Subject: robotic lawn mower for our own label

Hello,

We mould housings for other firms' garden tools and now want a product of our own: a robotic lawn mower for family gardens, sold through garden chains at 30,000 a year. Our largest moulding press closes with 1,000 tonnes, and our only machining is in hand-loaded drill jigs. The works cost should stay under 300 euros, without the dock.

Customers won't lay a wire round the lawn. It must find its own way with our existing satellite reference station, notice toys and pets ahead, and turn back gently from whatever it still touches. It should cut at least 180 mm wide, at any height from 35 to 50 mm, set without tools or kneeling. Along a wall or bed, one side may leave no more than 60 mm uncut.

Gardens here slope up to 40 % and have paving edges of 15 mm. We want at least 0.4 m/s and 45 minutes of mowing from an 18 V battery, at an average draw of 50 W, then a recharge within an hour. It lives outdoors in sun and rain and gets hosed down, so IP56.

One person carries it: 12 kg at most, and no larger than 700 x 500 x 280 mm. The blades must stand still within 2 s of someone pressing stop or picking it up, and it has to pass EN 50636-2-107.

Our dock stays as it is. It gives 24 V and 3 A through two sprung contacts, 38 mm apart and 80 mm above the ground, which reach 15 mm out of its face.

Please send us a design that we can tool up for.

Kind regards

---

**What the garden asks of it**

At the 12 kg limit on a 40 % slope, with a tenth of the weight as rolling drag, the wheels must pull 12 x 9.81 x (0.371 + 0.093) = 55 N. Carried by one end, the handle takes 118 N. A caster caught on a kerb takes whatever the drive can push.

**Climbing and turning on grass**

1. Two rear wheels drive and steer; two casters carry the nose. Driven front wheels would need two more gear units of 0.70 kg each even without brakes, 1.4 kg in all, where the mass limit leaves 0.8 kg, and their wheels would weigh no less than the casters.

2. The wheels are 220 mm across, so 55 N needs 6.0 N m, or 3.0 N m each. The bought brushless gearmotors give 3 N m rated and 7 N m peak at 39 rpm, which is 0.45 m/s. Switched off, only gear drag would hold the mower on a slope, so each motor has a spring-applied brake at its inner end. It must hold the whole pull, 12 x 9.81 x 0.371 x 0.11 = 4.8 N m at the wheel, as a mower standing aslant loads one wheel more. A brake of 0.07 N m on the motor's own shaft holds 0.07 x 90 = 6.3 N m there, still under the gear's peak. The two cost money, 0.3 kg and some current.

3. Each drive shaft has two flats, 7.9 mm wide, with 14.5 mm of their length inside the hub. At 7 N m they press with about 23 MPa (1.3 kN on 58 mm²), too much for a plastic hub to hold for years. A sintered steel hexagon, 17 mm across flats, spreads this to about 4 MPa in the PP-GF30 wheel. The nut clamps steel on steel.

4. Each caster hangs on one bent 8 mm steel rod. A welded fork would do the same with more parts and a jig, and the cost aim rules it out. Both motors at peak push 14 / 0.11 = 127 N, say 130 N. At the lower bush, 68 mm above the axle, and with half the mower's weight on the wheel 24 mm behind the stem, that gives (130 x 68 + 59 x 24) / 50 = 205 MPa, under the 235 MPa yield of S235. The blow of meeting a kerb at full speed, 11.2 x 0.45² / 2 = 1.1 J, isn't in this sum and has to be worked out; it may call for a stronger steel.

**Cutting near an edge, at an even height**

5. One disc with a 200 mm blade circle stands 82 mm right of the middle. The blades reach 182 mm out and the skirt 233 mm, so 51 mm stays uncut. A central disc would leave 113 mm even beside a wheel standing 213 mm out.

6. Three small blades swing on shoulder screws, so they fold back from a stone. At 3,000 rpm each pulls on its pivot with under 25 N (3 g at 82 mm).

7. The cutter rises straight. On a swinging arm 200 mm long, 15 mm of height would tilt the disc by 4° and cut 15 mm higher at one edge. Instead, a gearmotor turns an M8 screw through 17 and 33 teeth: 280 x 17/33 x 1.25 = 180 mm/min, or 3 mm/s. The thread's lead angle of 3° locks by itself. The range is 30 to 60 mm.

8. The motor cup only rests on the lift nut, so a hump can push it up by 40 mm from the lowest cut and 10 mm from the highest. The push can act 122 mm off the rods' line, at the guard's far edge. A plain bush 24 mm long would jam there at a friction of 0.15 (2 x 0.15 x 122 = 37 mm), so the cup runs on linear ball bushings.

9. A guard covers the disc, with a comb at the front that lets the grass stand. A slotted steel skid closes the blades from below on the right, where a hand under the skirt comes nearest.

**Keeping the hose out**

10. The main board, vision computer, motors and antenna share one tub with a gasketed lid. Seven sealed sockets in its front wall serve what lives outside, and no lead passes through the lid. Sealing each unit separately would need a sealed connector pair for almost every one of the main board's fourteen leads.

11. An EPDM bellows joins the moving cup to the tub, 38 mm high at the highest cut and 68 mm at the lowest. Each drive passes through a moulded housing with an O-ring and a shaft seal.

**Touching, stopping, finding the way**

12. The whole shell is the bumper. It slides on acetal glides against springs and moves 10 mm at the nose; the casters' swing leaves no more. About 9.1 kg of chassis at 0.45 m/s brings 9.1 x 0.45² / 2 = 0.9 J. Two springs rising from 25 to 95 N would take 0.6 J and leave the last third to the end stop. These rise to 195 N and take (25 + 195) / 2 x 0.010 = 1.1 J, though they press harder on what is touched. A magnetic sensor reads the push and its direction.

13. The stop key has two magnets and two Hall switches, so a lost magnet means stop. The handle rises 3 mm when pulled, and each caster drops 7 mm when the nose is lifted. The key, the handle or both casters trip a latch that works without the controller, brakes the wheels and puts the cutter on its brake resistors. A lift by the shell's tail reaches the latch only through the controller, so a watchdog trips it too when the controller or the console's magnetic sensor stops answering.

14. A camera and two ultrasonic heads look ahead. The satellite antenna lies level on a 132 mm steel plane under plastic.

15. Five lithium cells give 18 V and 2.5 Ah, 45 Wh against 50 W x 0.75 h = 37.5 Wh. At 3 A they take 50 minutes. The charging plates stand 38 mm apart and 80 mm up, about 8 mm behind the nose's face, so the dock's contacts are pressed in by about 7 mm.

**Mouldings first, metal where it earns its place**

- Shell, top cover, console: ASA, for the sun. Even the shell's full rectangle, 0.62 x 0.44 m at 30 MPa, needs 8.2 MN, about 830 tonnes.
- Tub, lid, handle, guard, drive wheels: PP-GF30, moulded with draft.
- Front beam, motor housings, cup, lift bridge, disc: PA6-GF30, for stiffness. Bearing and bush seats are moulded undersize and reamed in jigs.
- Gears, glides, lift nut: acetal. The nut is tapped in a jig.
- Tyres: TPE, moulded round the wheels, which saves a fitting step.
- Disc hub: die-cast A380, reamed to the shaft.
- Skid, blades, charging plates: stamped. Caster arms: bent, black zinc-plated.
- Bought: motors, battery, antenna, vision computer, camera, bearings, sockets, standard screws.

**From tub to blades**

1. Fit sockets, guide rods, lift screw, cutter carrier and bridge to the tub.
2. Add the front beam with its casters, then bellows, guard and drives.
3. Fit boards, leads and handle; close the lid and, with the battery's opening plugged, test for leaks.
4. Fit the wheels.
5. Build the top aside, connect the seven plugs (five from the top, two from the lift switches), lower it, and fit springs and lower glides from below.
6. Fit battery, hub, disc, blades and skid.

For service, four screws free the battery cover and one screw frees each blade. The guard comes off without opening a seal. The cutter's lead has a loop for the height travel.

**Check against the brief**

- Size: met, about 625 x 446 x 251 mm. Mass: 11.2 kg of 12 kg by estimate, of which the two parking brakes may take 0.3 kg; to be weighed. Handle: whether its shelf and hooks hold the 118 N has to be worked out.
- Cut: met, 200 mm wide, 30 to 60 mm high, powered. Uncut edge: 51 mm on the right with the skirt at the wall; whether steering adds no more than 9 mm is to be tested.
- Slope: torque met, up to 3.0 N m per wheel at 12 kg, where the motors peak at 7 N m; grip on wet grass to be tested: it would have to exceed 0.46 / 0.93 = 0.5 with all the weight on the drive wheels, and must be higher as the casters carry part of it; if it isn't, the tyres need deeper lugs.
- Paving edges: the lowest screw heads stand 19 mm up at the lowest cut; the climb is to be tested.
- Speed: met, 0.45 m/s. Battery voltage: met, 18 V.
- Average draw and 45 minutes: to be tested, with the brakes' current; the pack holds a fifth more than needed.
- Recharge: 50 minutes at full current; the taper at the end is to be tested.
- Dock: met, plates 38 mm apart and 80 mm up. Press: met, 830 of 1,000 tonnes. Drill jigs: met for the mouldings and the disc hub; the blades are ground and the lift screw is turned, so both are bought in to our drawings.
- Wayfinding and obstacle detection: to be tested. How your reference station sends its corrections we must ask you; the mower has only Wi-Fi and Bluetooth. Gentle contact: the springs take 1.1 J, where the chassis at full speed brings 0.9 J; what the motors' rotors and push add has to be worked out, and how hard the shell then presses is to be tested.
- IP56, the 2 s blade stop and EN 50636-2-107: to be tested.
- Cost: not costed; the 300 euros stay open until the bought parts are quoted. Two driven wheels, bent-rod casters, overmoulded tyres and one main sealed tub serve it.

Weak spots, still open:

- A full-speed bump can press with up to 195 N on what is touched, and what the motors still push before they stop comes on top; both are to be tested, and if it's too hard the speed must come down.
- The battery pocket opens into the tub at its plug, so its foam pad is part of the main seal. If that leaks under the hose, the plug needs its own seal.
- The right caster swings within about 6 mm of the guard's comb; how far arm and beam flex has to be worked out.
- Lifting by the shell's tail is caught only through the controller and the console's magnetic sensor; whether that sensor surely reads the shell's rise of 1.2 mm on its glides is to be tested. If not, a switch at the rear glides must reach the latch directly.
- At the lowest cut the bellows holds back an estimated 4 N of the carrier's 9 N, so the cutter drops back more slowly after a hump; if it sticks in the cold, the bellows needs a thinner wall.

design.py (build123d, millimetres) builds the pieces and their assembly, and ends with product, the parts list, where each made piece names the folder of its shop programs. Its other words: bodies: what moves as one, the first standing still; joins: how the copies of a body hold; joints: a tree, each at 0 in the pose drawn; stops: copies that meet at the end of a range; couples: gears, screws, belts and cables; rolls: how it runs on the floor; springs: their two ends; cables: drawn only; order: each copy with the way it comes from, and how far; show: about six seconds of the product at work; along: threaded on before the wire is fixed; window: a spring in windows of both bodies; yearly: how many are made in a year; spec: the ratings, loads, sizes and flows of such a product; drives: what moves each axis; tools: tool points with their payload. Part 1 of 4:

FILE: design.py
"""Robotic lawn mower, 620 x 445 x 250 mm. The nose points to -y, +x is its left, and the drive axle stands over the origin."""

import functools
import math

from build123d import *


WALL = 3  # of the large mouldings
THIN = 2.5  # of the small ones
DRAFT = math.tan(math.radians(1))
SCREW, SMALL_SCREW = 4.2, 2.9  # thread-forming screws
PILOT, SMALL_PILOT = 3.3, 2.3
BOSS, SMALL_BOSS = 8.6, 6.4
CLEAR, SMALL_CLEAR = 4.6, 3.3
M3_CLEAR, M4_CLEAR, BOARD_HOLE = 3.4, 4.5, 3.2

# Skin. Each row is a station on the left half, from the nose round to the tail; the rows steer smooth lines.
FOOT = 28  # the skirt's surface runs down to here, and the rim is cut from it
SHELL_ROWS = [  # foot (x, y), lip, hollow between lip and crease, crease, seam with the cover
    ((0, -478), (0, -471, 100), 0, (0, -468, 130), (0, -446, 150)),
    ((56, -476), (55, -469, 100), 0, (55, -466, 130), (52, -445, 150)),
    ((115, -466), (113, -459, 100), 0, (112, -456, 131), (104, -439, 150)),
    ((159, -451), (155, -445, 100), 0, (154, -442, 132), (140, -428, 151)),
    ((188, -425), (182, -422, 100), 0, (179, -420, 133), (162, -408, 152)),
    ((197, -388), (190, -387, 100), 0, (187, -387, 135), (167, -381, 154)),
    ((199, -337), (191, -337, 104), 0, (188, -337, 138), (168, -334, 156)),
    ((200, -268), (192, -268, 108), 0, (188, -268, 142), (169, -274, 159)),
    ((200, -218), (192, -218, 110), 0, (188, -218, 144), (170, -231, 161)),
    ((201, -188), (193, -188, 112), 0, (189, -193, 149), (166, -205, 166)),
    ((204, -160), (197, -158, 122), 1, (187, -169, 172), (152, -189, 188)),
    ((206, -138), (201, -135, 150), 3, (177, -144, 206), (134, -174, 212)),
    ((207, -112), (200, -112, 194), 3, (165, -117, 241), (123, -152, 217)),
    ((207, -72), (199, -72, 230), 2, (164, -89, 250), (120, -109, 217)),
    ((207, -20), (199, -20, 243), 1, (164, -24, 251), (119, -37, 218)),
    ((207, 38), (199, 36, 243), 1, (162, 37, 251), (118, 30, 219)),
    ((201, 72), (193, 68, 235), 2, (161, 76, 252), (117, 68, 221)),
    ((184, 97), (176, 92, 221), 2, (157, 91, 250), (113, 90, 221)),
    ((153, 115), (149, 108, 204), 1, (137, 99, 225), (100, 104, 220)),
    ((116, 128), (114, 122, 193), 0, (112, 116, 209), (82, 111, 220)),
    ((63, 139), (62, 133, 193), 0, (62, 127, 210), (46, 118, 221)),
    ((0, 141), (0, 135, 193), 0, (0, 129, 211), (0, 120, 221)),
]
COVER_ROWS = [  # shoulder, lip, foot of the lip (x, y)
    ((0, -423, 210), (0, -363, 224), (0, -355)),
    ((49, -423, 210), (38, -362, 224), (37, -354)),
    ((97, -418, 210), (76, -359, 224), (74, -351)),
    ((129, -410, 211), (101, -354, 224), (96, -347)),
    ((147, -395, 211), (116, -343, 225), (108, -338)),
    ((151, -371, 212), (119, -324, 226), (110, -322)),
    ((152, -328, 215), (119, -298, 227), (111, -298)),
    ((153, -271, 217), (120, -268, 228), (112, -268)),
    ((155, -231, 219), (121, -240, 229), (113, -241)),
    ((151, -209, 220), (117, -221, 230), (110, -226)),
    ((138, -194, 221), (101, -204, 231), (94, -209)),
    ((123, -178, 223), (86, -184, 232), (79, -188)),
    ((116, -153, 224), (79, -158, 232), (71, -160)),
    ((115, -110, 225), (78, -110, 233), (70, -110)),
    ((114, -38, 226), (77, -40, 235), (69, -40)),
    ((113, 28, 227), (76, 20, 236), (68, 20)),
    ((111, 64, 228), (75, 46, 237), (67, 44)),
    ((107, 85, 228), (72, 64, 237), (65, 60)),
    ((95, 98, 228), (63, 75, 237), (58, 69)),
    ((79, 105, 228), (49, 79, 237), (47, 72)),
    ((44, 111, 229), (26, 81, 238), (25, 74)),
    ((0, 113, 229), (0, 82, 238), (0, 75)),
]
SEAM_GAP = 0.3
DECK_Z, DECK_TILT = 227, 1.5  # the inlay's face over the axle, and its fall toward the nose
DECK = Pos(0, 0, DECK_Z) * Rot(DECK_TILT, 0, 0)

# Shell
SHELL_WALL = 4.2  # takes the knocks, and fills from one gate at the nose
RIM_Z, RIGHT_RIM_Z, TAIL_RIM_Z = 58, 49, 180
ARCH = [(-127, 60), (-125, 95), (-120, 133), (-108, 168), (-89, 197), (-62, 218), (-30, 231), (5, 236), (36, 236), (62, 230), (84, 216), (100, 198), (111, 186), (122, TAIL_RIM_Z)]
HORN = [(-205, RIM_Z, 160), (-139, 35, 11), (-120, 72, 0)]
FLARE_ROWS = [  # y, reach of the brim, reach and height of the shoulder above it
    (-352, 192, 189, 70), (-325, 200, 197, 72), (-298, 210, 201, 73), (-268, 222, 203, 75), (-235, 230, 204, 76), (-200, 233, 205, 78), (-168, 232, 206, 78),
    (-140, 226, 207, 78), (-114, 215, 207, 78)]
FLARE_ROOT = 186
FLARE_SHOULDER = [(-7, 3), (-1.5, -2)]  # from the shoulder's corner
FLARE_BRIM = [(0.2, 65), (0.7, 61), (0.92, 57), (1, 48)]  # share of the way from shoulder to edge, z
NOSE_Y, NOSE_RADIUS, NOSE_SWEEP, NOSE_LEAN = -484, 520, 19, 0.05
BUMPER_HALF, BUMPER_CORNER, BUMPER_END = 195, 21, -326
LEDGE_Z, POD_Z, POD_X, POCKET_Z, SET_BACK = 111, 127, 124, 85, 4.5
CHEEK = [(-349, 99, 8), (-396, 98, 5), (-411, POD_Z, 6)]  # the bumper's stepped tail
SONAR_X, SONAR_Y, SONAR_Z, SONAR_HOLE = 170, -443, 111, 19
PANEL = [(102, RIM_Z, 0), (78, 96, 22)]  # the nose panel's left half, seen from the front
PANEL_TOP = PANEL[1][1]
PANEL_RIBS = [(64.5, -1, 95), (73.5, 34, 89.5), (82.5, 34, 84)]  # z, and x from and to
PLATE, PLATE_X, PLATE_Y, PLATE_SHEET = 26, 19, -475, 0.76  # charging plates
PLATE_AT = Pos(0, PLATE_Y, PANEL_TOP - WALL) * Rot(0.6, 0, 0)  # the plates' legs lie under the panel's drafted shelf
PLATE_LEG, PLATE_BEND = (10, 23), 0.8
PANEL_SCREWS = [(PLATE_X, -458), (56, -456)]
TOWERS = [(96, -392, 196), (101, -105, 218), (92, 76, 221.5)]  # the cover's screws and the height of their seats
TOWER_SEAT = 5.5
BUMP, BUMP_BACK, BUMP_TURN = 10, 4, 0.4  # the shell's travel when it is struck at the nose and at the tail, and its swing about the rear glides
GLIDE, GLIDE_STEM, GLIDE_FLANGE, GLIDE_COLLAR = 26, 10, 2, 2.5  # the shell rides on two pairs of round glides at the rear
GLIDE_PLATE = (138, 36)  # and on a pair of plates at the front, which enclose its springs
SHELL_LIFT = 1.2  # it rises so far when the mower is lifted by it
GLIDE_HEIGHT = GLIDE_FLANGE + (WALL + SHELL_LIFT) / 2
RIB, GUSSET, PANEL_BACKS = 2.4, 13, (88, 98)  # inside the shell
CENTRING_Y, CENTRING_SEATS = -411, [(30, 90), (-30, 90), (0, 0)]  # x and direction: two springs centre it along, one across
CENTRING, CENTRING_D = 28, 12
CENTRING_SPRING = dict(wire=1.6, outer=CENTRING_D, coils=6, free=29.5, fitted=CENTRING)  # two give 25 to 195 N: 1.1 J, where the chassis brings 0.9 J

# Top cover, camera and console; the console's heights count from the inlay's face
RECESS_Y, RECESS_HALF, RECESS_LOW, RECESS_HIGH = -422, 59, 165, 201
EYE_X, EYE_Z, EYE, EYE_CORNER, EYE_DEPTH, CAMERA_SCREW = -38, 183, 31, 8, 11, 20
LENS_RISE, CAMERA_BOX, CAMERA_BOX_DEPTH, CAMERA_BOX_WALL, GROMMET_HOLE = 3, (52.4, 33, 4, 0, 2), 19.5, 1.8, 7  # a box on the bezel keeps the camera dry
RECESS = Pos(0, RECESS_Y, EYE_Z) * Rot(89, 0, 0)  # z points forward from its floor
EYE_AT = RECESS * Pos(EYE_X, 0, 0)
BADGE, BADGE_AT = (89, 18, 1), Pos(0, -387, 218.6) * Rot(13, 0, 0)
OBLONG, OBLONG_Y = (155, 34), -323
CONSOLE_HALF, CONSOLE_FRONT, CONSOLE_REAR, CONSOLE_TOP = 62, -255, 69, 6.5
KEYPAD_HALF, KEYPAD_FRONT, KEYPAD_REAR, KEYPAD_TOP = 56, -248, -57, 9.5
DISPLAY, DISPLAY_Y, WINDOW_RIM, WINDOW_SHEET = (62, 36), -192, 3, 1
KEYS, KEY, OK_Y, OK_KEY = [(29, -127), (-29, -127), (29, -151), (-29, -151)], (21, 13), -139, 29
LAMP_Y, RAIN_Y, RAIN_PITCH, RAIN_WELL = -231, 61, 7, (15, 8)
STOP, STOP_Y, STOP_TOP, STOP_SKIRT = (100, 39), -87, 26, 4.5
STOP_PIVOT, STOP_ARM_X, STOP_PIN, STOP_SWING, STOP_SPRING_X = (-8, 0.2), 30, 5, 1.7, 34
STOP_MAGNET, STOP_MAGNET_AT, STOP_SENSOR_Y = (6, 4), (26, -105.4, 3.2), -114.7  # a magnet for each channel, south pole forward; only its field at rest means run
BUMP_MAGNET = (-24, -166)
DRY_ROOM, DRY_WALL, GASKET_SHEET, GASKET_GAP = (104.6, 128.8, 4, 0, -176), 2, 2, 1.3  # a wall round the board stands on a foam gasket
DRAINS = [*((5, 5, side * STOP_MAGNET_AT[0], STOP_MAGNET_AT[1]) for side in (1, -1)), (5, 5, 0, -73), (20, 4, 0, -247.5)]  # round that wall rain runs off onto the lid
DRAINS += [(24, 3, x, OBLONG_Y - OBLONG[1] / 2) for x in (40, -40)] + [(24, 3, 0, -352.6)]  # and through the seams at the inlay's low end
CONSOLE_BOARD_Z, BOARD_SHEET = -1.5, 1.6  # the board, with its screws, plugs and sensors
CONSOLE_BOARD_SCREWS, CONSOLE_SCREWS = [(46, -232), (46, -139)], [(48, -42), (44, 44)]
CONSOLE_PLUG, RAIN_PLUG, DISPLAY_PLUG, BUZZER_AT = (40, -207), (40, -190), (-22, -219), (24, -224)
SEAL, SEAL_AT, SEAL_DEPTH, SEAL_NECK = (17, 42), (40, -200), 8.5, 2  # a boot shuts the opening under the board's plugs
SEAL_HOLES = [(0, CONSOLE_PLUG[1] - SEAL_AT[1], 4.5), (0, RAIN_PLUG[1] - SEAL_AT[1] - 1.5, 1.4), (0, RAIN_PLUG[1] - SEAL_AT[1] + 1.5, 1.4)]
SWITCH_TOP = CONSOLE_BOARD_Z + BOARD_SHEET + 2.5
STOP_SPRING_TOP = STOP_TOP - THIN
STOP_SPRING = dict(wire=0.6, outer=7, coils=10, free=38, fitted=STOP_SPRING_TOP + THIN)

# Chassis
TUB_WALL, TUB_RIM, TUB_FRONT_FLOOR, TUB_REAR_FLOOR, TUB_TROUGH = 4, 186, 118, 94, 79
TUB_HALF, TUB_TAIL, TUB_WIDE, TUB_NOSE, TROUGH_END = 92, 104, 137, -352, 31
TUB_PLAN = [(TUB_WIDE, TUB_NOSE, 35), (TUB_WIDE, -180, 35), (TUB_HALF, -132, 25), (TUB_HALF, TUB_TAIL, 9)]  # ahead of the wheels
FLANGE, GROOVE, GROOVE_DEPTH = 6, (-0.5, 3.5), 3  # the rim, with its gasket and lid
LID_SCREWS = [(62, -362), (147, -305), (147, -232), (123, -150), (102, -60), (102, 72), (74, 114)]
TUB_RIB = (2.8, 9)  # thickness and height of the floor's ribs
LID_TOP = 203
BUMP_MAGNET_Z = 210
DOME = [(-128, -338, 24), (26, -338, 12), (26, -135, 12), (83, -135, 12), (83, 95, 8), (-83, 95, 8), (-83, -136, 20), (-128, -184, 24)]
VENT_AT = (105, -240)
BEAM_SCREWS = [(80, -338), (48, -298)]  # the beam carries the casters and the front glides
BEAM_PLAN = [(80, -438, 14), (126, -398, 14), (126, -368, 10), (94, -326, 12), (60, -288, 12)]
BEAM_SPINE = -380  # its cross ribs stand behind the glide plates' travel
BEAM_STRUTS = [(20, 0, 66), (45, 2, 130)]  # two run back from each caster's tower, on either side of the screws: angle, inward offset, end of the keel
STRUT_START, STRUT_KEEL = 9, [(29, 106, 16), (44, 97, 6), (54, 97, 6)]  # distance from the stem, height, radius: the keel clears the spacer and the arm's swing
INLETS = ["right lift", "right sonar", "camera", "charge", "console", "left sonar", "left lift"]  # sealed sockets in the tub's front wall, from right to left
INLET_Z, INLET_PITCH, INLET_THREAD, SOCKET_BACK, SOCKET_NOSE, PLUG_RING, PLUG_BEND, PLUG_TAIL = 160, 21, 8, 9, 14, 5, 8, 14
FRONT_GLIDE, REAR_GLIDE = (56, -417, TUB_FRONT_FLOOR), (113, 40, TUB_RIM + WALL)  # and the face that each slides on
BATTERY, BATTERY_Y, BATTERY_SCREWS = (72, 37, 72), 59, [(49, 43), (49, 76)]
COMB_HALF, COMB_REAR, COMB_ARCH, COMB_TIP, COMB_PITCH, FIN = 81, 89, 80, 49, 49, 11
PAD_SHEET, PAD_GAP, PAD_HOLE = 2, 1.4, 8
HANDLE_LOW, HANDLE_SEAT, HANDLE_REAR, HANDLE_LIP, HANDLE_SCREWS = 114, 178.6, 142, (1.5, 4.5, 126), [(30, 117), (-30, 117)]  # the lip's reach, height and front end
HANDLE_TRAVEL, HANDLE_WALL = 3, 3  # it rises so far when the mower is lifted by it, and that stops the blades
HANDLE_HIGH = HANDLE_SEAT - HANDLE_TRAVEL
HANDLE_MAGNET, HANDLE_MAGNET_AT, HANDLE_SPRING_Y = (10, 4), (-16, 111, HANDLE_HIGH - 6), 115
HANDLE_SPRING = dict(wire=0.7, outer=8, coils=5, free=20, fitted=13)  # 8 N at rest, 11 N lifted
HOOK_X, HOOK_WIDTH, HOOK_Z = 54, 14, (119, 129, 134)  # two hooks on the tub take the handle's pull low down: tip, throat and top
TUB_STEP = 100  # of the line across the tub's tail
SWITCH, SWITCH_HOLES = (23, 14, 6), 14  # Hall switches. Each conducts only while its magnet is in the mowing position
HANDLE_SWITCH = Pos(HANDLE_MAGNET_AT[0], TUB_TAIL - TUB_WALL - 0.7, HANDLE_HIGH + 1.4) * Rot(180, 0, 0) * Rot(0, 0, -90)
MAIN_BOARD, MAIN_BOARD_AT, BOARD_Z, BOARD_INSET = (96, 144), (74, -256), 138, 5
SOCKETS = {"battery": (30, 62), "left motor": (6, 62), "right motor": (-22, 62), "lift motor": (-42, 52), "cutter": (-28, 28), "vision": (-42, -22), "antenna": (-42, -10),
           "handle": (42, 30), "console": (-8, -16), "charge": (3, -46), "left sonar": (0, -64), "right sonar": (-23, -38), "left lift": (5, -56), "right lift": (-9, -38)}  # on the main board
VISION, VISION_AT, VISION_HOLES = (84, 56), (-62, -302), (74, 46)
ANTENNA_AT, ANTENNA_Z, ANTENNA_SCREWS = (0, -32), 174, 51
GROUND_PLANE, GROUND_HOLE, GROUND_SHEET = 132, 14, 1.21

# Drive; sizes along the axle count from the middle of the robot
AXLE_Z, TYRE_RADIUS, RIM_RADIUS, LUGS = 110, 99, 94, 18
WHEEL_IN, WHEEL_OUT = 165, 212
HUB_IN, HUB_OUT, CAP_SEAT, CAP_RADIUS = 177, 195, 204.5, 90.8
WHEEL_MID = (WHEEL_IN + WHEEL_OUT) / 2
RIM_FACE = [(RIM_RADIUS - 0.3, WHEEL_IN), (RIM_RADIUS, WHEEL_MID - 2), (RIM_RADIUS + 1, WHEEL_MID), (RIM_RADIUS, WHEEL_MID + 2), (RIM_RADIUS - 0.3, WHEEL_OUT)]
CAP_WALL = 2
COLLAR_END, COLLAR_BORE, FLANGE_SCREWS, MOTOR_FACE, MOTOR_SCREWS = 103, 48.4, 35, 163, 17.5
HOUSING_SEAL = (50, 2)  # O-ring between housing and tub
GRIP, REAM_STOCK = 0.03, 0.7  # a reamed seat's hold on its bearing, and what the mould leaves in it
DRIVE_MOTOR, DRIVE_SHAFT, DRIVE_FLAT, HOUSING_FLANGE = (42, 142), 12, 4.5, 61  # the motor's last 28 are its brake; the shaft has two flats
SHAFT_SHOULDER, NUT_SEAT, SHAFT_END = 191.5, 198, 209.8
INSERT_FLATS, INSERT_STEP, INSERT_NOSE, INSERT_GRIP = 17, 194.5, 13, 0.08  # the steel hexagon in the wheel's hub
CASTER_X, CASTER_Y, TRAIL, CASTER_RADIUS, CASTER_HALF, CASTER_CORE = 111, -386, 24, 46, 21.5, 39
CASTER_FACE = [(CASTER_CORE - 0.3, -CASTER_HALF), (CASTER_CORE, -3), (CASTER_CORE + 0.8, -1.2), (CASTER_CORE + 0.8, 1.2), (CASTER_CORE, 3), (CASTER_CORE - 0.3, CASTER_HALF)]
CASTER_CAP, CASTER_CAP_SEAT = CASTER_CORE - 2.9, CASTER_HALF - 4
ARM, ARM_BEND, ARM_OFFSET, ARM_KNEE, ARM_TOP, ARM_END, SPACER = 8, 12, 35, 99, 145, 15, 4
WHEEL_BEARINGS, STEM_BUSH, STEM_TOWER = (-19, 4), (10, 7, 15), 131  # the bush's diameter, length and flange
CASTER_DROP, STEM_MAGNET = 7, (15, 3)  # each caster drops so far when the nose is lifted, and its magnet leaves the switch
STEM_MAGNET_Z = STEM_TOWER + 1 + CASTER_DROP
LIFT_SWITCHES = [Pos(side * (CASTER_X - STEM_MAGNET[0] / 2 - 1.5), CASTER_Y, STEM_MAGNET_Z - 4) * Rot(0, 0, 90 - 90 * side) for side in (1, -1)]

CUT_WIDTH, CUT_LOW, CUT_HIGH, FLOAT = 200, 30, 60, 10  # it stands at the highest cut, and floats so far above that
FLOAT_TOP = CUT_HIGH - CUT_LOW + FLOAT
CUTTER_X, CUTTER_Y, CUP_Z = -82, -198, CUT_HIGH + 20
CUP_RADIUS, CUP_TOP, CUP_FLOOR, CUP_SCREWS = 29, 96.5, 12, 18
MOTOR_Z = CUP_FLOOR + WALL
GUARD_SCREWS, GUARD_PIN, GUARD_PILOT = 21.5, (4, 20), 17  # radius; diameter and angle; radius
CUP_SEAL = (43, 1.5)  # O-ring under the motor, outside its screws
CUTTER_MOTOR, CUTTER_SHAFT, CUTTER_NECK, CUTTER_FLAT = (50, 52), 8, 10, 3.3
RODS, ROD, ROD_Z, ROD_SEAT, GUIDE = [(15, 44), (15, -44), (74, 0)], (8, 76), 120.5, 6, 8.2  # places from the cutter's axis; rods and screw are greased
BUSH, BUSH_BOSS, BUSH_LIP = (15, 24), 20, 1.5  # linear ball bushings: the ground pushes up to 130 off the rods' line, where plain ones would lock
BUSH_Z = CUP_TOP - BUSH_BOSS + BUSH_LIP
LIFT_X, LIFT_THREAD, LIFT_PITCH, LIFT_Z, NUT_HEIGHT = 47, 8, 1.25, 121, 12
LIFT_HOME = 130  # the nut stalls on this face, 1.5 under the lowest cut, and the height is counted from there
PINION_TEETH, GEAR_TEETH, MODULE, GEAR_Z, GEAR_FACE, LIFT_MOTOR_ANGLE = 17, 33, 1, 192.5, 5, 60
LIFT_MOTOR = (LIFT_X + (PINION_TEETH + GEAR_TEETH) * MODULE / 2 * math.cos(math.radians(LIFT_MOTOR_ANGLE)),
    (PINION_TEETH + GEAR_TEETH) * MODULE / 2 * math.sin(math.radians(LIFT_MOTOR_ANGLE)))
BRIDGE_Z, LEG_Z, LEGS = CUP_Z + CUP_TOP + FLOAT, 135, [(33, 57), (33, -57), (90, -17)]
BRIDGE_PLAN = [(1, -53, 10), (23, -68, 10), (41, -68, 10), (103, -22, 10), (88, 14, 14), (41, 68, 10), (23, 68, 10), (1, 53, 10)]
SCREW_FOOT, SCREW_THREAD_END, SCREW_NECK = 6.5, 58, 61.5
SCREW_COLLAR, SCREW_KNURL, SCREW_LENGTH = BRIDGE_Z - 0.3 - LIFT_Z, BRIDGE_Z + WALL + 0.5 - LIFT_Z, GEAR_Z + GEAR_FACE - LIFT_Z
FOOT_D, JOURNAL_D = 5, 6
BELLOWS_SCREWS, BELLOWS_LIP, BELLOWS_RING = 49, 1.5, 5.5
BELLOWS_WALL, BELLOWS_FOLDS, BELLOWS_FLANKS = 1, (32, 44.5), 8  # EPDM of 45 Shore A: it stretches to the lowest cut with 4 N, under the carrier's 9 N
BELLOWS_CUFF, BELLOWS_NECK = 6, 3.6
BELLOWS_HEIGHT = TUB_FRONT_FLOOR - CUP_Z
GUARD_RADIUS, GUARD_WAIST, GUARD_RIM = CUT_WIDTH / 2 + 7, -17, -25.5  # the rim is 5 under the blades, and 2 under their screws
COMB, COMB_FINS, COMB_REACH = 64, range(41, 61), 114  # at the front the rim is a comb that lets the grass stand: fins to a full turn, those that are there, radius
SKID_SHEET, SKID_EDGE, SKID_SCREWS = 1.9, -62, [(-78, 78), (-78, -78)]  # covers the blades from below where they come near the right skirt
SKID_SLOT, SKID_SLOTS = 7, [(-71, 66), (-82, 56), (-93, 36)]  # width; x and half the length
DISC_RADIUS, DISC_CENTRE, HUB_FACE, HUB_SCREWS, BLADES = 88, 3.5, -14.5, 16, 3
HUB_TOP, HUB_BORE_END, CUTTER_END, HUB_WASHER = 9, -6, HUB_FACE - 1, (4.3, 12, 1.6)
BLADE, BLADE_TIP, BLADE_HOLE, BLADE_BEVEL = (35, 18, 0.61), 23.5, 6.3, 15
PIVOT_RADIUS, DISC_FACE, SHOULDER, BLADE_WASHER = 76, -18.9, (6, 1.2), (4.3, 9, 0.8)
BLADE_SCREW_HEAD, BLADE_SCREW_THREAD, BLADE_SCREW_SOCKET = (9.5, 3), 7, (3, 2)


def outline(corners, z=0.0, grow=0.0):
    """A closed outline at height z through corners (x, y) or (x, y, radius), grown all round by grow."""
    spots = [Vector(c[0], c[1], z) for c in corners]
    sense = math.copysign(1, sum(a.cross(b).Z for a, b in zip(spots, spots[1:] + spots[:1])))
    ends, arcs = [], []
    for k, here in enumerate(spots):
        come, go = (here - spots[k - 1]).normalized(), (spots[(k + 1) % len(spots)] - here).normalized()
        out = Vector(come.Y + go.Y, -come.X - go.X, 0) * (sense / (1 + come.dot(go)))
        here, turn = here + out * grow, math.atan2(come.cross(go).Z, come.dot(go))
        radius = max(corners[k][2] + grow * sense * math.copysign(1, turn), 0.3) if corners[k][2:] and corners[k][2] else 0
        reach = radius * math.tan(abs(turn) / 2)
        ends.append((here - come * reach, here + go * reach))
        arcs.append([Edge.make_tangent_arc(ends[-1][0], come, ends[-1][1])] if radius else [])
    edges = []
    for k, (_, leave) in enumerate(ends):
        arrive = ends[(k + 1) % len(ends)][0]
        edges += arcs[k] + ([Edge.make_line(leave, arrive)] if (arrive - leave).length > 1e-4 else [])
    return Wire(edges)


def oblong(width, length, radius=0.0, x=0.0, y=0.0):
    return [(x + i * width / 2, y + j * length / 2, radius) for i, j in ((-1, -1), (1, -1), (1, 1), (-1, 1))]


def both(half):
    """The corners of a symmetric outline, from those of its left half."""
    return half + [(-c[0], *c[1:]) for c in reversed(half) if c[0]]


def pairs(*spots):
    return [(side * s[0], *s[1:]) for s in spots for side in (1, -1)]


def ring_of(count, radius, start=0.0, x=0.0, y=0.0):
    return [(x + radius * math.cos(a := math.radians(start + k * 360 / count)), y + radius * math.sin(a)) for k in range(count)]


def tiers(corners, *levels):
    """A loft of one outline through levels (z, grow): drafted walls, steps and chamfers."""
    return Solid.make_loft([outline(corners, z, grow) for z, grow in levels], ruled=True)


def slab(corners, z0, z1, grow=0.0):
    return Solid.extrude(Face(outline(corners, z0, grow)), (0, 0, z1 - z0))


def drafted(corners, root, tip, grow=0.0, draft=DRAFT):
    """An outline drawn from root to tip, narrowing by the draft."""
    return tiers(corners, (root, grow), (tip, grow - abs(tip - root) * draft))


def turned(profile, x=0.0, y=0.0, arc=360):
    """The outline (r, z) or (r, z, radius) revolved about the upright through x, y."""
    return Pos(x, y, 0) * Solid.revolve(Plane.XZ * Face(outline(profile)), arc, Axis.Z)


def peg(x, y, d, root, tip, draft=DRAFT):
    """A round boss or core pin, d across at its tip."""
    return turned([(0, root), (d / 2 + abs(tip - root) * draft, root), (d / 2, tip), (0, tip)], x, y)


def rod(d, z0, z1, x=0.0, y=0.0):
    return Solid.make_cylinder(d / 2, abs(z1 - z0), Plane((x, y, min(z0, z1))))


def pilot(x, y, d, mouth, floor):
    """A cored hole for a thread-forming screw, with its lead-in."""
    way = math.copysign(1, floor - mouth)
    return turned([(0, mouth - way), (d / 2 + 0.5, mouth - way), (d / 2 + 0.5, mouth), (d / 2 + 0.04, mouth + way * 0.6),
        (d / 2 + 0.04 - abs(floor - mouth) * DRAFT * 0.55, floor), (0, floor)], x, y)


SIDE = Plane.YZ  # outlines (y, z), drawn out along x
FRONT = Plane.XZ  # outlines (x, z), drawn out along -y


def spokes(count, profile, thick, root, tip, start=0):
    """Radial ribs of one outline (r, z), thinning from root to tip."""
    rib = (FRONT * slab(profile, -thick, thick)) & drafted(oblong(400, thick), root, tip, 0, DRAFT * 0.6)
    return [Rot(0, 0, start + k * 360 / count) * rib for k in range(count)]


def line_through(row):
    """Points at half steps on the smooth line that a row of stations steers; it crosses the middle plane squarely."""
    row = [Vector(p) for p in row]
    row = [Vector(-row[1].X, row[1].Y, row[1].Z), *row, Vector(-row[-2].X, row[-2].Y, row[-2].Z)]
    points = []
    for k in range(1, len(row) - 1):
        points.append((row[k - 1] + row[k] * 4 + row[k + 1]) / 6)
        if k < len(row) - 2:
            points.append((row[k - 1] + (row[k] + row[k + 1]) * 23 + row[k + 2]) / 48)
    return points


def ways(line):
    return [Vector(line[1].X, 0, 0), *((b - a) / 2 for a, b in zip(line, line[2:])), Vector(-line[-2].X, 0, 0)]


def hoop(line):
    """The two edges of a line and its mirror image."""
    halves = [line, [Vector(-p.X, p.Y, p.Z) for p in line]]
    return [Edge.make_spline(h, [Vector(h[1].X, 0, 0), Vector(-h[-2].X, 0, 0)], parameters=list(range(len(h))), scale=False) for h in halves]


def inward(line, by, z=None):
    """The line moved level toward the middle, and to height z if that is given."""
    moved = [p + Vector(-t.Y, t.X, 0).normalized() * by for p, t in zip(line, ways(line))]
    return moved if z is None else [Vector(p.X, p.Y, z) for p in moved]


def sunk(lines, depth):
    """The lines of the surface that lies depth under the one through the given lines."""
    out = []
    for j, line in enumerate(lines):
        out.append([])
        for k, (p, along) in enumerate(zip(line, ways(line))):
            normals = [along.cross(lines[i + 1][k] - lines[i][k]).normalized() for i in (max(j - 1, 0), min(j, len(lines) - 2))]
            out[-1].append(p - (normals[0] + normals[1]) * (depth / (1 + normals[0].dot(normals[1]))))
    return out


def mound(lines, blends):
    """A solid lofted through closed lines, of which the first and last are flat.
    At each line between, blends gives the width of its rounding, 0 for a sharp edge, or None where the surface runs smoothly through it."""
    strips, strip = [], [lines[0]]
    for before, line, after, blend in zip(lines, lines[1:], lines[2:], blends):
        if blend is None:
            strip.append(line)
        elif not blend:
            strips, strip = strips + [strip + [line]], [line]
        else:
            a, b = ([p + (q - p) * (blend / (blend ** 2 + (0.45 * (q - p).length) ** 2) ** 0.5 * 0.45) for p, q in zip(line, other)] for other in (before, after))
            strips, strip = strips + [strip + [a], [a, [(u + p * 2 + v) / 4 for u, p, v in zip(a, line, b)], b]], [b]
    strips.append(strip + [lines[-1]])
    faces = [Face(Wire(hoop(lines[0]))), Face(Wire(hoop(lines[-1])))]
    for strip in strips:
        for edges in zip(*map(hoop, strip)):
            faces.append(Face.make_surface_from_curves(*edges) if len(edges) == 2 else Shell.make_loft([Wire([e]) for e in edges]).face())
    return Solid(Shell(faces)).fix()


def deck_z(y, above=0.0):
    """The height of the plane that lies so far above the inlay's face."""
    return DECK_Z + y * math.tan(math.radians(DECK_TILT)) + above / math.cos(math.radians(DECK_TILT))


SEAM = line_through([row[4] for row in SHELL_ROWS])
LIP_FOOT = line_through([row[2] for row in COVER_ROWS])


@functools.cache
def shell_body(depth):
    """The shell's skirt, fenders and flange as one solid, depth under the outer face."""
    foot = line_through([(*row[0], FOOT) for row in SHELL_ROWS])
    lip, crease = (line_through([row[k] for row in SHELL_ROWS]) for k in (1, 3))
    sag = line_through([(0, row[2], 0) for row in SHELL_ROWS])
    hollow = [(a + b) / 2 - t.cross(b - a).normalized() * s.Y for a, b, t, s in zip(lip, crease, ways(lip), sag)]
    step = inward(SEAM, 6)
    flange = [Vector(p.X * 0.4, -150 + (p.Y + 150) * 0.6, p.Z) for p in SEAM]
    lines = sunk([foot, lip, hollow, crease, SEAM, step], depth)
    lines[0] = [Vector(p.X, p.Y, FOOT - depth) for p in lines[0]]
    lines[-1] = [p - Vector(0, 0, depth) for p in inward(SEAM, 8)]
    lines.append([p - Vector(0, 0, depth) for p in flange])
    return mound(lines + [[Vector(p.X * 0.1, -150 + (p.Y + 150) * 0.1, 200 - depth) for p in SEAM]], [3, None, 2.5, 0, 0, 0])


def nose(depth, top=POD_Z + 5):
    """The bumper's face and sides, from the foot up to top."""
    apex = NOSE_Y + NOSE_RADIUS * (1 - 1 / math.cos(math.radians(NOSE_SWEEP)))
    plan = both([(0, apex, NOSE_RADIUS), (BUMPER_HALF, apex + BUMPER_HALF * math.tan(math.radians(NOSE_SWEEP)), BUMPER_CORNER), (BUMPER_HALF + 5, BUMPER_END + 10, 0)])
    return tiers(plan, *((z, (RIM_Z - z) * NOSE_LEAN - depth) for z in (FOOT + 4 - depth, top)))


@functools.cache
def bumper_body(depth):
    """The bumper with its ledge, its two sonar pods and their stepped tails. A bevel runs along it, and dips under each pod."""
    def bevel(low):
        back = [(NOSE_RADIUS - SET_BACK - depth - (z - RIM_Z) * NOSE_LEAN, z) for z in (150, low + 6 - depth * 0.4)]
        section = [(back[1][0] + 2 * SET_BACK + depth, back[1][1] - 12 - depth), (NOSE_RADIUS + 9, 150), *back]
        return Pos(0, NOSE_Y + NOSE_RADIUS, 0) * Rot(0, 0, -90 - 18.5) * turned(section, arc=37)

    pocket = [(SONAR_X + 30, SONAR_Y - 14), (SONAR_X + 17.5, SONAR_Y, 9), (SONAR_X - 16, SONAR_Y, 9), (SONAR_X - 29, SONAR_Y - 16, 14), (SONAR_X - 55, SONAR_Y - 36),
        (SONAR_X - 55, SONAR_Y - 60), (SONAR_X + 30, SONAR_Y - 60)]
    dip = [(POD_X - 14, 120), (POD_X + 22, 72), (SONAR_X + 12, 72), (SONAR_X + 12, 160), (POD_X - 14, 160)]
    with BuildPart() as bumper:
        add(nose(depth))
        add(SIDE * slab([(-520, FOOT - 9), (BUMPER_END, FOOT - 9), *CHEEK, (-520, POD_Z)], -220, 220, -depth), mode=Mode.INTERSECT)
        add(FRONT * slab(both([(POD_X - 2, LEDGE_Z, 9), (POD_X + 13, POD_Z + 12, 0)]), 380, 520, depth), mode=Mode.SUBTRACT)
        add(bevel(LEDGE_Z - 10), mode=Mode.SUBTRACT)
        add([bevel(POCKET_Z + 0.5) & FRONT * tiers([(side * x, z) for x, z in dip], (450 - depth, depth - 9), (476 - depth, depth + 7)) for side in (1, -1)], mode=Mode.SUBTRACT)
        add([tiers([(side * c[0], *c[1:]) for c in pocket], (POCKET_Z - depth, depth - 7.5), (POCKET_Z + 7 - depth * 0.5, depth - 0.4), (150, depth + 0.8))
            for side in (1, -1)], mode=Mode.SUBTRACT)
        if not depth:
            side_faces = bumper.faces().filter_by(lambda f: abs(f.normal_at().X) > 0.99 and abs(f.center().X) > SONAR_X + 20)
            fillet([e for f in side_faces for e in f.edges() if e.center().Y > CHEEK[2][0] - 4 and e.center().Z > FOOT + 9], 2.5)
    return bumper.part


@functools.cache
def flare_body(depth):
    """The flare over the blades, on the right: a straight shoulder, and under it a flat round brim."""
    sections = []
    for y, reach, shoulder, high in FLARE_ROWS:
        section = [(min(FLARE_ROOT, shoulder - 14), high + 9), *((shoulder + out, high + up) for out, up in FLARE_SHOULDER),
            *((shoulder + share * (reach - shoulder), z) for share, z in FLARE_BRIM), (reach + 1.5, FOOT + 2)]
        shape = [Vector(-x, y, z) for x, z in section]
        along = [b - a for a, b in zip(shape[:1] + shape, shape[1:] + shape[-1:])]
        shape = [p + Vector(-t.Z, 0, t.X).normalized() * depth for p, t in zip(shape, along)]
        back = [Vector(20 - FLARE_ROOT, y, p.Z) for p in (shape[-1], shape[0])]
        sections.append(Wire([Edge.make_spline(shape, parameters=[0, 1.3, 2.2, 3.4, 4.6, 5.4, 6.2, 7.9]), *Wire.make_polygon([shape[-1], *back, shape[0]], close=False).edges()]))
    return Solid.make_loft(sections)


def under_rim(lift=0.0):
    """All that lies under the shell's rim: wheel arches, the left horn, and the lower skirt on the right."""
    arch = [Vector(0, y + math.copysign(lift, y) * min(abs(y) / 110, 1), z + lift) for y, z in ARCH]
    back = [arch[-1], Vector(0, 200, arch[-1].Z), Vector(0, 200, -20), Vector(0, arch[0].Y - 3, -20), arch[0]]
    line = Edge.make_spline(arch)
    edge = Wire.make_polygon([line @ (k / 70) for k in range(71)], close=False).edges() if lift else [line]  # the mould shuts off on flats
    wheels = Solid.extrude(Pos(-300, 0, 0) * Face(Wire([*edge, *Wire.make_polygon(back, close=False).edges()])), (600, 0, 0))
    wheels -= FRONT * slab(both([(98, TAIL_RIM_Z + 1 + lift), (168, 251 + lift)]), -119, 200)
    left = SIDE * slab([(-560, -20), (-560, RIM_Z), *HORN, (-100, 72), (-100, -20)], 0, 300, lift)
    right = SIDE * slab([(-560, -20), (-560, RIGHT_RIM_Z), (-149, RIGHT_RIM_Z, 8), (-118, 80), (-100, 80), (-100, -20)], -300, 0, lift)
    front = FRONT * slab([(-186, RIM_Z), (10, RIM_Z), (10, 0), (-193, 0), (-192, RIGHT_RIM_Z - 2)], 420, 560, lift)
    notch = FRONT * slab(both([(PANEL[0][0] + 24, 2 * RIM_Z - PANEL_TOP, 0), PANEL[1]]), 466, 520, lift)
    return [wheels, left, right, front, notch]


@functools.cache
def shell_solid(depth):
    with BuildPart() as whole:
        add(shell_body(depth))
        add(bumper_body(depth))
        add(flare_body(depth))
    return whole.part


def shell_window():
    """The opening in the flange under the cover, which leaves ears for the screws."""
    ears = both([(76, -402, 8), (76, -374, 8), (180, -374, 0), (180, -124, 0), (89, -124, 8), (89, -86, 8), (106, -86, 6), (106, 20, 6), (85, 20, 8), (85, 104, 14)])
    return Solid.extrude(Face(Wire(hoop(inward(SEAM, 6, 120)))), (0, 0, 120)) & slab(ears, 110, 250)


def sonar_holes(start):
    return [FRONT * rod(SONAR_HOLE, -SONAR_Y - 7, start, x, SONAR_Z) for x in (SONAR_X, -SONAR_X)]


def panel_back(x):
    """A rib inside the bumper, whose foot stands behind the nose panel's corner."""
    (wide, low, _), (narrow, high, _) = PANEL
    face = NOSE_Y + NOSE_RADIUS - math.sqrt(NOSE_RADIUS ** 2 - x * x) + 6.4
    step = low + (high - low) * (wide - abs(x)) / (wide - narrow) + 3
    section = [(face + 0.2, RIM_Z), (face + 3.4, RIM_Z), (face + 8, LEDGE_Z), (face - 6, LEDGE_Z), (face - 6, step), (face, step)]
    return (SIDE * slab(section, x - 3, x + 3)) & drafted(oblong(RIB + 0.4, 60, 0, x, face), LEDGE_Z + 1, RIM_Z - 1, 0, DRAFT * 0.55) & bumper_body(SHELL_WALL / 2)


@functools.cache
def make_shell():
    (front_x, front_y, seat), flange = TOWERS[0], 149
    posts = [(x, y, z + GLIDE_FLANGE, top) for glide, top in ((FRONT_GLIDE, flange), (REAR_GLIDE, 217.5)) for x, y, z in pairs(glide)]
    with BuildPart() as shell:
        add(shell_solid(0))
        add(shell_solid(SHELL_WALL), mode=Mode.SUBTRACT)
        for part in under_rim():
            add(part, mode=Mode.SUBTRACT)
        add(shell_window(), mode=Mode.SUBTRACT)
        # seats for the cover's screws, posts for the glides, and bosses for the nose panel
        add([peg(x, front_y, 12.5, flange, seat) for x in (front_x, -front_x)] + [peg(x, y, 11, z - TOWER_SEAT, z) for x, y, z in pairs(*TOWERS[1:])]
            + [peg(x, y, BOSS, top, z, DRAFT * 0.6) for x, y, z, top in posts])
        add([peg(x, y, 7.2, 145, shelf(y)[1] + 0.02, DRAFT * 0.55) & shell_body(SHELL_WALL / 2) for x, y in pairs(*PANEL_SCREWS)])
        # gussets on the posts, webs from posts and bosses to the nose, and ribs that back the nose panel
        for x, y, z, top in posts:
            gusset = [(3, z + 3), (5, z + 3), (GUSSET, top - 4), (GUSSET, top + 12), (3, top + 12)]
            add([(Pos(x, y, 0) * rib) & shell_body(SHELL_WALL / 2) for rib in spokes(4, gusset, RIB, top, z)])
        webs = [(x, y, y - PANEL_SCREWS[1][1], z + 5) for x, y, z in pairs(FRONT_GLIDE)] + [(x, y, 20, LEDGE_Z - 3) for x, y in pairs(*PANEL_SCREWS)]
        add([drafted(oblong(RIB - 0.2, long, 0, x, y - long / 2), flange, low, 0, DRAFT * 0.6) & shell_body(SHELL_WALL / 2) for x, y, long, low in webs])
        add([panel_back(side * x) for x in PANEL_BACKS for side in (1, -1)])
        # their holes, and those for the sonars
        add([peg(x, front_y, 7.5, flange - 6, seat - TOWER_SEAT) for x in (front_x, -front_x)] + [pilot(x, y, PILOT, z, top - 1.5) for x, y, z, top in posts]
            + [pilot(x, y, PILOT, shelf(y)[1], PANEL_TOP + 38) for x, y in pairs(*PANEL_SCREWS)] + sonar_holes(-SONAR_Y + 4), mode=Mode.SUBTRACT)
        add([rod(SMALL_CLEAR, z - 6, z + 1, x, y) for x, y, z in pairs(*TOWERS)], mode=Mode.SUBTRACT)
    return shell.part


def panel_layer(corners, outer, inner, grow=0.0, draft=DRAFT):
    """The part of the nose between two depths that an outline covers, seen from the front."""
    return (nose(outer) - nose(inner, POD_Z + 9)) & (FRONT * drafted(corners, 460, 490, grow + 15 * draft, draft))


def plate_pocket(depth):
    return PLATE_AT * (FRONT * tiers(oblong(66, PLATE + 1.4, 2, 0, -PLATE / 2 - 0.3), (-depth, depth - 0.2), (17, depth + 0.2)))


def shelf(y):
    """The heights of the underside and the top of the nose panel's shelf."""
    draft = (y - PLATE_Y) * math.tan(math.radians(PLATE_AT.orientation.X))
    return PANEL_TOP - WALL + draft, PANEL_TOP - 0.3 - draft


@functools.cache
def make_nose_panel():
    shape = both([PANEL[0], PANEL[1]])
    with BuildPart() as panel:
        add(panel_layer(shape, -1, 5, -0.4))
        add(panel_layer(both([(PANEL[0][0] + 3.8, RIM_Z - 6, 0), PANEL[1]]), -3, 2.5, -3.2, -DRAFT), mode=Mode.SUBTRACT)
        for z, start, reach in PANEL_RIBS:
            add([panel_layer(oblong(reach - start, 3, 0, side * (reach + start) / 2, z), 0.4, 3) for side in (1, -1)])
        add(plate_pocket(2.4) & nose(1.2))
        add(plate_pocket(0), mode=Mode.SUBTRACT)
        add(slab([(-5, PLATE_Y + 1), (-3.5, PLATE_Y - 7, 3), (3.5, PLATE_Y - 7, 3), (5, PLATE_Y + 1)], PANEL_TOP - WALL - PLATE - 2, PANEL_TOP - 2))  # divider
        add([PLATE_AT * slab(oblong(7, 8.4, 1.5, x, -2.5), -PLATE - 2, -PLATE - 0.15) for x in (10, -10)])  # lugs under the plates
        add(FRONT * drafted(oblong(4, PLATE - 1, 1, 0, PANEL_TOP - WALL - PLATE / 2 - 0.5), -PLATE_Y - 4, -PLATE_Y + 4.5, 0, 0.08), mode=Mode.SUBTRACT)
        add(FRONT * tiers(oblong(124, WALL - 0.3, 0, 0, sum(shelf(PLATE_Y)) / 2), *((-y, shelf(PLATE_Y)[0] - shelf(y)[0]) for y in (-486, -450))) & nose(4))  # shelf
        add([slab([(x - CLEAR / 2, y - CLEAR / 2, 2.2), (x + CLEAR / 2, y - CLEAR / 2, 2.2), (x + CLEAR / 2 + 0.2, -448), (x - CLEAR / 2 - 0.2, -448)], 90, 99)
            for x, y in pairs(*PANEL_SCREWS)], mode=Mode.SUBTRACT)
        add([PLATE_AT * slab(oblong(10.6, 7, 0, x, 1.5), -2.4, 0) for x in (PLATE_X, -PLATE_X)], mode=Mode.SUBTRACT)
    return panel.part


@functools.cache
def make_charging_plate():
    """The face stands on y = 0 and looks to -y; its leg runs back under z = 0 to the terminal screw."""
    t = PLATE_SHEET
    with BuildPart() as plate:
        add(FRONT * slab(oblong(PLATE, PLATE - 2, 2, 0, -PLATE / 2 - 1), 0, t))
        add(SIDE * slab([(-t, -4), (-t, 0, PLATE_BEND + t), (PLATE_LEG[1], 0), (PLATE_LEG[1], -t), (0, -t, PLATE_BEND), (0, -4)], -PLATE_LEG[0] / 2, PLATE_LEG[0] / 2))
        with Locations((0, PANEL_SCREWS[0][1] - PLATE_Y)):
            Hole(CLEAR / 2)
    return plate.part


@functools.cache
def make_sonar_sleeve():
    bore = SONAR_HOLE / 2
    with BuildPart() as sleeve:
        add(turned([(6.8, -9), (bore - 0.6, -9), (bore + 0.9, -SHELL_WALL - 1.8), (bore + 0.9, -SHELL_WALL - 0.4), (bore + 0.1, -SHELL_WALL - 0.2), (bore + 0.1, 0), (12.6, 0),
            (12.6, 3.2, 1.2), (10.2, 3.2, 0.6), (6.8, 0.6)]))
    return sleeve.part


@functools.cache
def make_sonar():
    with BuildPart() as sonar:
        add(turned([(0, -20), (8.5, -20, 1), (8.5, -9), (7.1, -9), (7.1, 0, 0.6), (5.6, 0), (5.2, 1, 0.5), (0, 1)]))
    return sonar.part

@functools.cache
def cover_lines(depth):
    """The top cover's lines from the seam to the foot of the lip, depth under the outer face."""
    shoulder, lip = (line_through([row[k] for row in COVER_ROWS]) for k in (0, 1))
    crown = [(a + b) / 2 + Vector(0, 0, 1.2) for a, b in zip(shoulder, lip)]
    seat, middle = ([Vector(p.X, p.Y, deck_z(p.Y, -THIN)) for p in line] for line in (LIP_FOOT, inward(LIP_FOOT, 5)))
    lines = sunk([SEAM, shoulder, crown, lip, seat, middle], depth)[:-1]
    lines[-1] = [Vector(p.X, p.Y, deck_z(p.Y, -THIN - depth)) for p in lines[-1]]
    rim = [s.Z + SEAM_GAP + (0.5 + depth * 0.6) * abs(t.normalized().Z) for s, t in zip(SEAM, ways(SEAM))]
    lines[0] = [a + (b - a) * ((z - a.Z) / (b.Z - a.Z)) for a, b, z in zip(lines[0], lines[1], rim)]
    return lines


@functools.cache
def cover_core():
    """All that lies under the middle of the cover's wall."""
    lines = cover_lines(WALL / 2)
    return mound([inward(lines[0], 0, 130)] + lines, [0, 3.5, None, 0])


def recess(depth, reach=28):
    """The camera's recess, flaring toward the front; with depth, the bulge that it makes inside."""
    sections = []
    for z in (-depth, reach):
        half, low, high = RECESS_HALF + z * 1.04 + depth * 1.5, RECESS_LOW - EYE_Z - z * 0.54 - depth * 1.15, RECESS_HIGH - EYE_Z + z * 0.29 + depth * 7
        foot = half + 3 + z * 0.3
        head = foot + 0.3 if depth else half
        sections.append(outline([(-foot, low, 7), (foot, low, 7), (head, high, 9), (-head, high, 9)], z))
    return RECESS * Solid.make_loft(sections, ruled=True)


def eye_window(front=1.0):
    return EYE_AT * slab(oblong(EYE, EYE, EYE_CORNER), -WALL - 2, front)


@functools.cache
def make_top_cover():
    under = -THIN - WALL
    with BuildPart() as cover:
        add(mound(cover_lines(0)[::-1] + cover_lines(WALL), [1.5, None, 4, 0, 0, 3, None, 0]))
        # camera recess and badge pocket
        add(recess(WALL) & cover_core() & slab(oblong(300, 100, 0, 0, -440), 151.5, 230))
        add(recess(0), mode=Mode.SUBTRACT)
        add(eye_window(), mode=Mode.SUBTRACT)
        add(BADGE_AT * tiers(oblong(*BADGE[:2], 2), (0, 0.2), (3, 1.4)), mode=Mode.SUBTRACT)
        # bosses for the screws from the shell
        add([peg(x, y, 6.2, z + (11.5 if z > 200 else 26), z) & cover_core() for x, y, z in pairs(*TOWERS)])
        add([pilot(x, y, SMALL_PILOT, z, z + (9.2 if z > 200 else 16)) for x, y, z in pairs(*TOWERS)], mode=Mode.SUBTRACT)
        # pads under the console board, and pegs for the stop springs
        add([DECK * peg(x, y, 7, -THIN - 1, CONSOLE_BOARD_Z, 0.1) for x, y in pairs(*CONSOLE_BOARD_SCREWS) + [(0, OK_Y + 9)]]
            + [DECK * peg(x, STOP_Y, 5.2, -THIN - 1, 0.3, 0.1) for x in (STOP_SPRING_X, -STOP_SPRING_X)])
        # holes for screws, the boot and the rain leads, and drains
        holes = [rod(SMALL_CLEAR, under - 2, 0, x, y) for x, y in pairs(*CONSOLE_BOARD_SCREWS, *CONSOLE_SCREWS)]
        holes += [slab(oblong(wide, long, min(wide, long) / 2, x, y), under - 1, -THIN + 0.3) for wide, long, x, y in ((*SEAL, *SEAL_AT), (14, 7, 0, RAIN_Y), *DRAINS)]
        holes += [slab(oblong(*SEAL, SEAL[0] / 2, *SEAL_AT), under + SEAL_NECK, -THIN + 0.3, 1.6)]  # a rebate for the boot's lip
        add([DECK * hole for hole in holes], mode=Mode.SUBTRACT)
    return cover.part


@functools.cache
def make_inlay():
    edge = [(DECK.inverse() * Pos(p.X, p.Y, deck_z(p.Y, -THIN))).position for p in inward(LIP_FOOT, 0.3)]
    with BuildPart() as inlay:
        add(Solid.extrude(Face(Wire(hoop(edge))), (0, 0, THIN)))
        add(slab(console_plan(), -4, 1, -THIN - 1), mode=Mode.SUBTRACT)
        add(slab(oblong(*OBLONG, OBLONG[1] / 2, 0, OBLONG_Y), -4, 1, 0.5), mode=Mode.SUBTRACT)
    return inlay.part


@functools.cache
def make_oblong_cap():
    with BuildPart() as cap:
        with BuildSketch(Plane.XY.offset(-THIN)):
            SlotOverall(*OBLONG)
        extrude(amount=THIN, taper=1)
        chamfer(cap.faces().sort_by(Axis.Z)[-1].edges(), 0.4)
    return cap.part


@functools.cache
def make_badge():
    with BuildPart() as badge:
        with BuildSketch():
            RectangleRounded(*BADGE[:2], 2)
        extrude(amount=BADGE[2])
    return badge.part


def funnel(grow):
    """The bezel's funnel from the window back to the lens, grown into its wall."""
    return Solid.make_loft([outline(oblong(EYE - 4, EYE - 4, EYE_CORNER - 2), -1.1, grow), outline(oblong(13, 13, 6, 0, LENS_RISE), -EYE_DEPTH, grow)], ruled=True)


@functools.cache
def make_camera_bezel():
    """z points forward from the recess's floor."""
    square = oblong(EYE - 0.2, EYE - 0.2, EYE_CORNER - 0.1)
    with BuildPart() as bezel:
        add(slab(square, -WALL, 0))
        add(slab(oblong(CAMERA_BOX[0] + 6, 39.6, 6, 0, 0.8), -WALL, -WALL - CAMERA_BOX_WALL))
        add(tiers(oblong(*CAMERA_BOX), (-WALL - 1, -0.1), (-WALL - 3, -0.1), (-WALL - 3.4, -0.5)) - slab(oblong(*CAMERA_BOX), -WALL - 4, -WALL, -1.1))  # spigot for the cover
        add(funnel(1.8))
        add([peg(x, LENS_RISE, 6, -WALL - 1, -EYE_DEPTH - 2) for x in (CAMERA_SCREW, -CAMERA_SCREW)])
        add([funnel(0), slab(square, -1.1, 1, -1.1)], mode=Mode.SUBTRACT)
        add([pilot(x, LENS_RISE, SMALL_PILOT, -EYE_DEPTH - 2, -WALL - 1.2) for x in (CAMERA_SCREW, -CAMERA_SCREW)], mode=Mode.SUBTRACT)
    return bezel.part


@functools.cache
def make_camera_glass():
    with BuildPart() as glass:
        with BuildSketch(Plane.XY.offset(-1.1)):
            RectangleRounded(EYE - 2.6, EYE - 2.6, EYE_CORNER - 1.3)
        extrude(amount=1)
    return glass.part


@functools.cache
def make_camera():
    back = -EYE_DEPTH - 2
    with BuildPart() as camera:
        add(slab(oblong(2 * CAMERA_SCREW + 8, 28, 3), back - 1.6, back))
        add(turned([(0, back), (6, back), (6, -8.5, 0.5), (4, -8.5), (3.6, -9.2), (0, -8.2)]))
        add(slab(oblong(24, 20, 2), back - 7, back - 1.6))
        with Locations((CAMERA_SCREW, 0), (-CAMERA_SCREW, 0)):
            Hole(SMALL_CLEAR / 2)
    return camera.part


CAMERA_BACK = -WALL - CAMERA_BOX_WALL - CAMERA_BOX_DEPTH


@functools.cache
def make_camera_cover():
    rim, plan = -WALL - CAMERA_BOX_WALL, oblong(*CAMERA_BOX)
    with BuildPart() as cover:
        add(tiers(plan, (rim, CAMERA_BOX_WALL), (CAMERA_BACK - 0.8, CAMERA_BOX_WALL - 0.35), (CAMERA_BACK - CAMERA_BOX_WALL, CAMERA_BOX_WALL - 1.35)))
        add(drafted(plan, rim, CAMERA_BACK), mode=Mode.SUBTRACT)
        with Locations((0, LENS_RISE)):
            Hole(GROMMET_HOLE / 2)
    return cover.part


@functools.cache
def make_grommet():
    """z = 0 lies on the inner face of the wall."""
    hole, wall = GROMMET_HOLE / 2 + 0.3, CAMERA_BOX_WALL
    with BuildPart() as grommet:
        add(turned([(1.7, 1.5), (hole - 0.4, 1.5), (hole + 0.5, 0), (hole, 0), (hole, -wall), (hole + 1.4, -wall), (hole + 1.4, -wall - 1.5, 0.7), (1.7, -wall - 1.5)]))
    return grommet.part


def console_plan():
    return both([(CONSOLE_HALF, CONSOLE_FRONT, 22), (CONSOLE_HALF, CONSOLE_REAR, 24)])


def stop_plan():
    return both([(STOP[0] / 2, STOP_Y - STOP[1] / 2, 5), (STOP[0] / 2, STOP_Y + STOP[1] / 2, 13)])


def console_body(depth):
    """The base, the keypad's platform, and the rear deck that rises behind the finger hollow."""
    keypad = both([(KEYPAD_HALF, KEYPAD_FRONT, 17), (KEYPAD_HALF, KEYPAD_REAR, 17)])
    deck = both([(CONSOLE_HALF - 2, -48, 3), (CONSOLE_HALF - 2, CONSOLE_REAR - 2, 22)])
    hollow = tiers(both([(78, -72, 0), (42, -30, 22)]), (CONSOLE_TOP - 2 - depth, depth * 0.3 - 5), (KEYPAD_TOP + 1 - depth, depth * 0.3 + 10))
    with BuildPart() as body:
        add(tiers(console_plan(), (-depth * 2, -depth), (CONSOLE_TOP - 1 - depth * 0.6, -depth - 0.3), (CONSOLE_TOP - depth, -depth - 1.3 + depth * 0.3)))
        add(tiers(keypad, (2 - depth, -depth), (KEYPAD_TOP - 0.7 - depth * 0.8, -depth - 0.2), (KEYPAD_TOP - depth, -depth - 0.9)))
        add(tiers(deck, (2 - depth, -depth), (KEYPAD_TOP - 1.7 - depth * 0.8, -depth - 0.3), (KEYPAD_TOP - 0.5 - depth, -depth - 1.8)) - hollow)
        add(tiers(oblong(*RAIN_WELL, RAIN_WELL[1] / 2, 0, RAIN_Y), (KEYPAD_TOP - 3.5 - depth, depth * 0.7), (KEYPAD_TOP + 1, depth * 0.7 + 0.4)), mode=Mode.SUBTRACT)
        fall = SIDE * slab([(20, KEYPAD_TOP - 2.2 - depth), (56, KEYPAD_TOP - 0.3 - depth), (56, 12), (20, 12)], -70, 70)
        for side in (1, -1):  # runnels that lead the rain off the rear deck
            add(slab([(side * 15, 29, 1), (side * 44, 28, 20), (side * 57, 38, 0), (side * 57, 58, 0), (side * 12, 58, 0)], 4, 11, depth * 0.8) & fall, mode=Mode.SUBTRACT)
    return body.part


def key_shapes(z0, z1, grow):
    return [slab(oblong(*KEY, 3, x, y), z0, z1, grow) for x, y in KEYS] + [rod(OK_KEY + 2 * grow, z0, z1, 0, OK_Y)]


def dry_wall(foot, top):
    plan = oblong(*DRY_ROOM)
    return tiers(plan, (foot, DRY_WALL - 0.2), (top, DRY_WALL)) - tiers(plan, (foot, 0.2), (top, 0))


GASKET_EDGES = [oblong(DRY_ROOM[0] + 2 * grow, DRY_ROOM[1] + 2 * grow, DRY_ROOM[2] + grow, *DRY_ROOM[3:]) for grow in (DRY_WALL + 0.9, -0.5)]


@functools.cache
def make_console_gasket():
    with BuildPart() as gasket:
        with BuildSketch():
            add(Face(outline(GASKET_EDGES[0])))
            add(Face(outline(GASKET_EDGES[1])), mode=Mode.SUBTRACT)
        extrude(amount=GASKET_SHEET, dir=(0, 0, 1))
    return gasket.part


@functools.cache
def make_cable_seal():
    """z = 0 lies on the cover's underside."""
    plan = oblong(*SEAL, SEAL[0] / 2)
    with BuildPart() as seal:
        add(tiers(plan, (-SEAL_DEPTH, -0.3), (-2, 0), (-1.9, 2.6), (0, 3), (0.05, 0.5), (SEAL_NECK, 0.5), (SEAL_NECK + 0.05, 1.1), (SEAL_NECK + 0.4, 1), (WALL - 0.1, -0.4)))
        add(tiers(plan, (WALL - SEAL_DEPTH, -2.5), (WALL + 1, -2.2)), mode=Mode.SUBTRACT)
        for x, y, d in SEAL_HOLES:
            with Locations((x, y)):
                Hole(d / 2 - 0.1)
    return seal.part
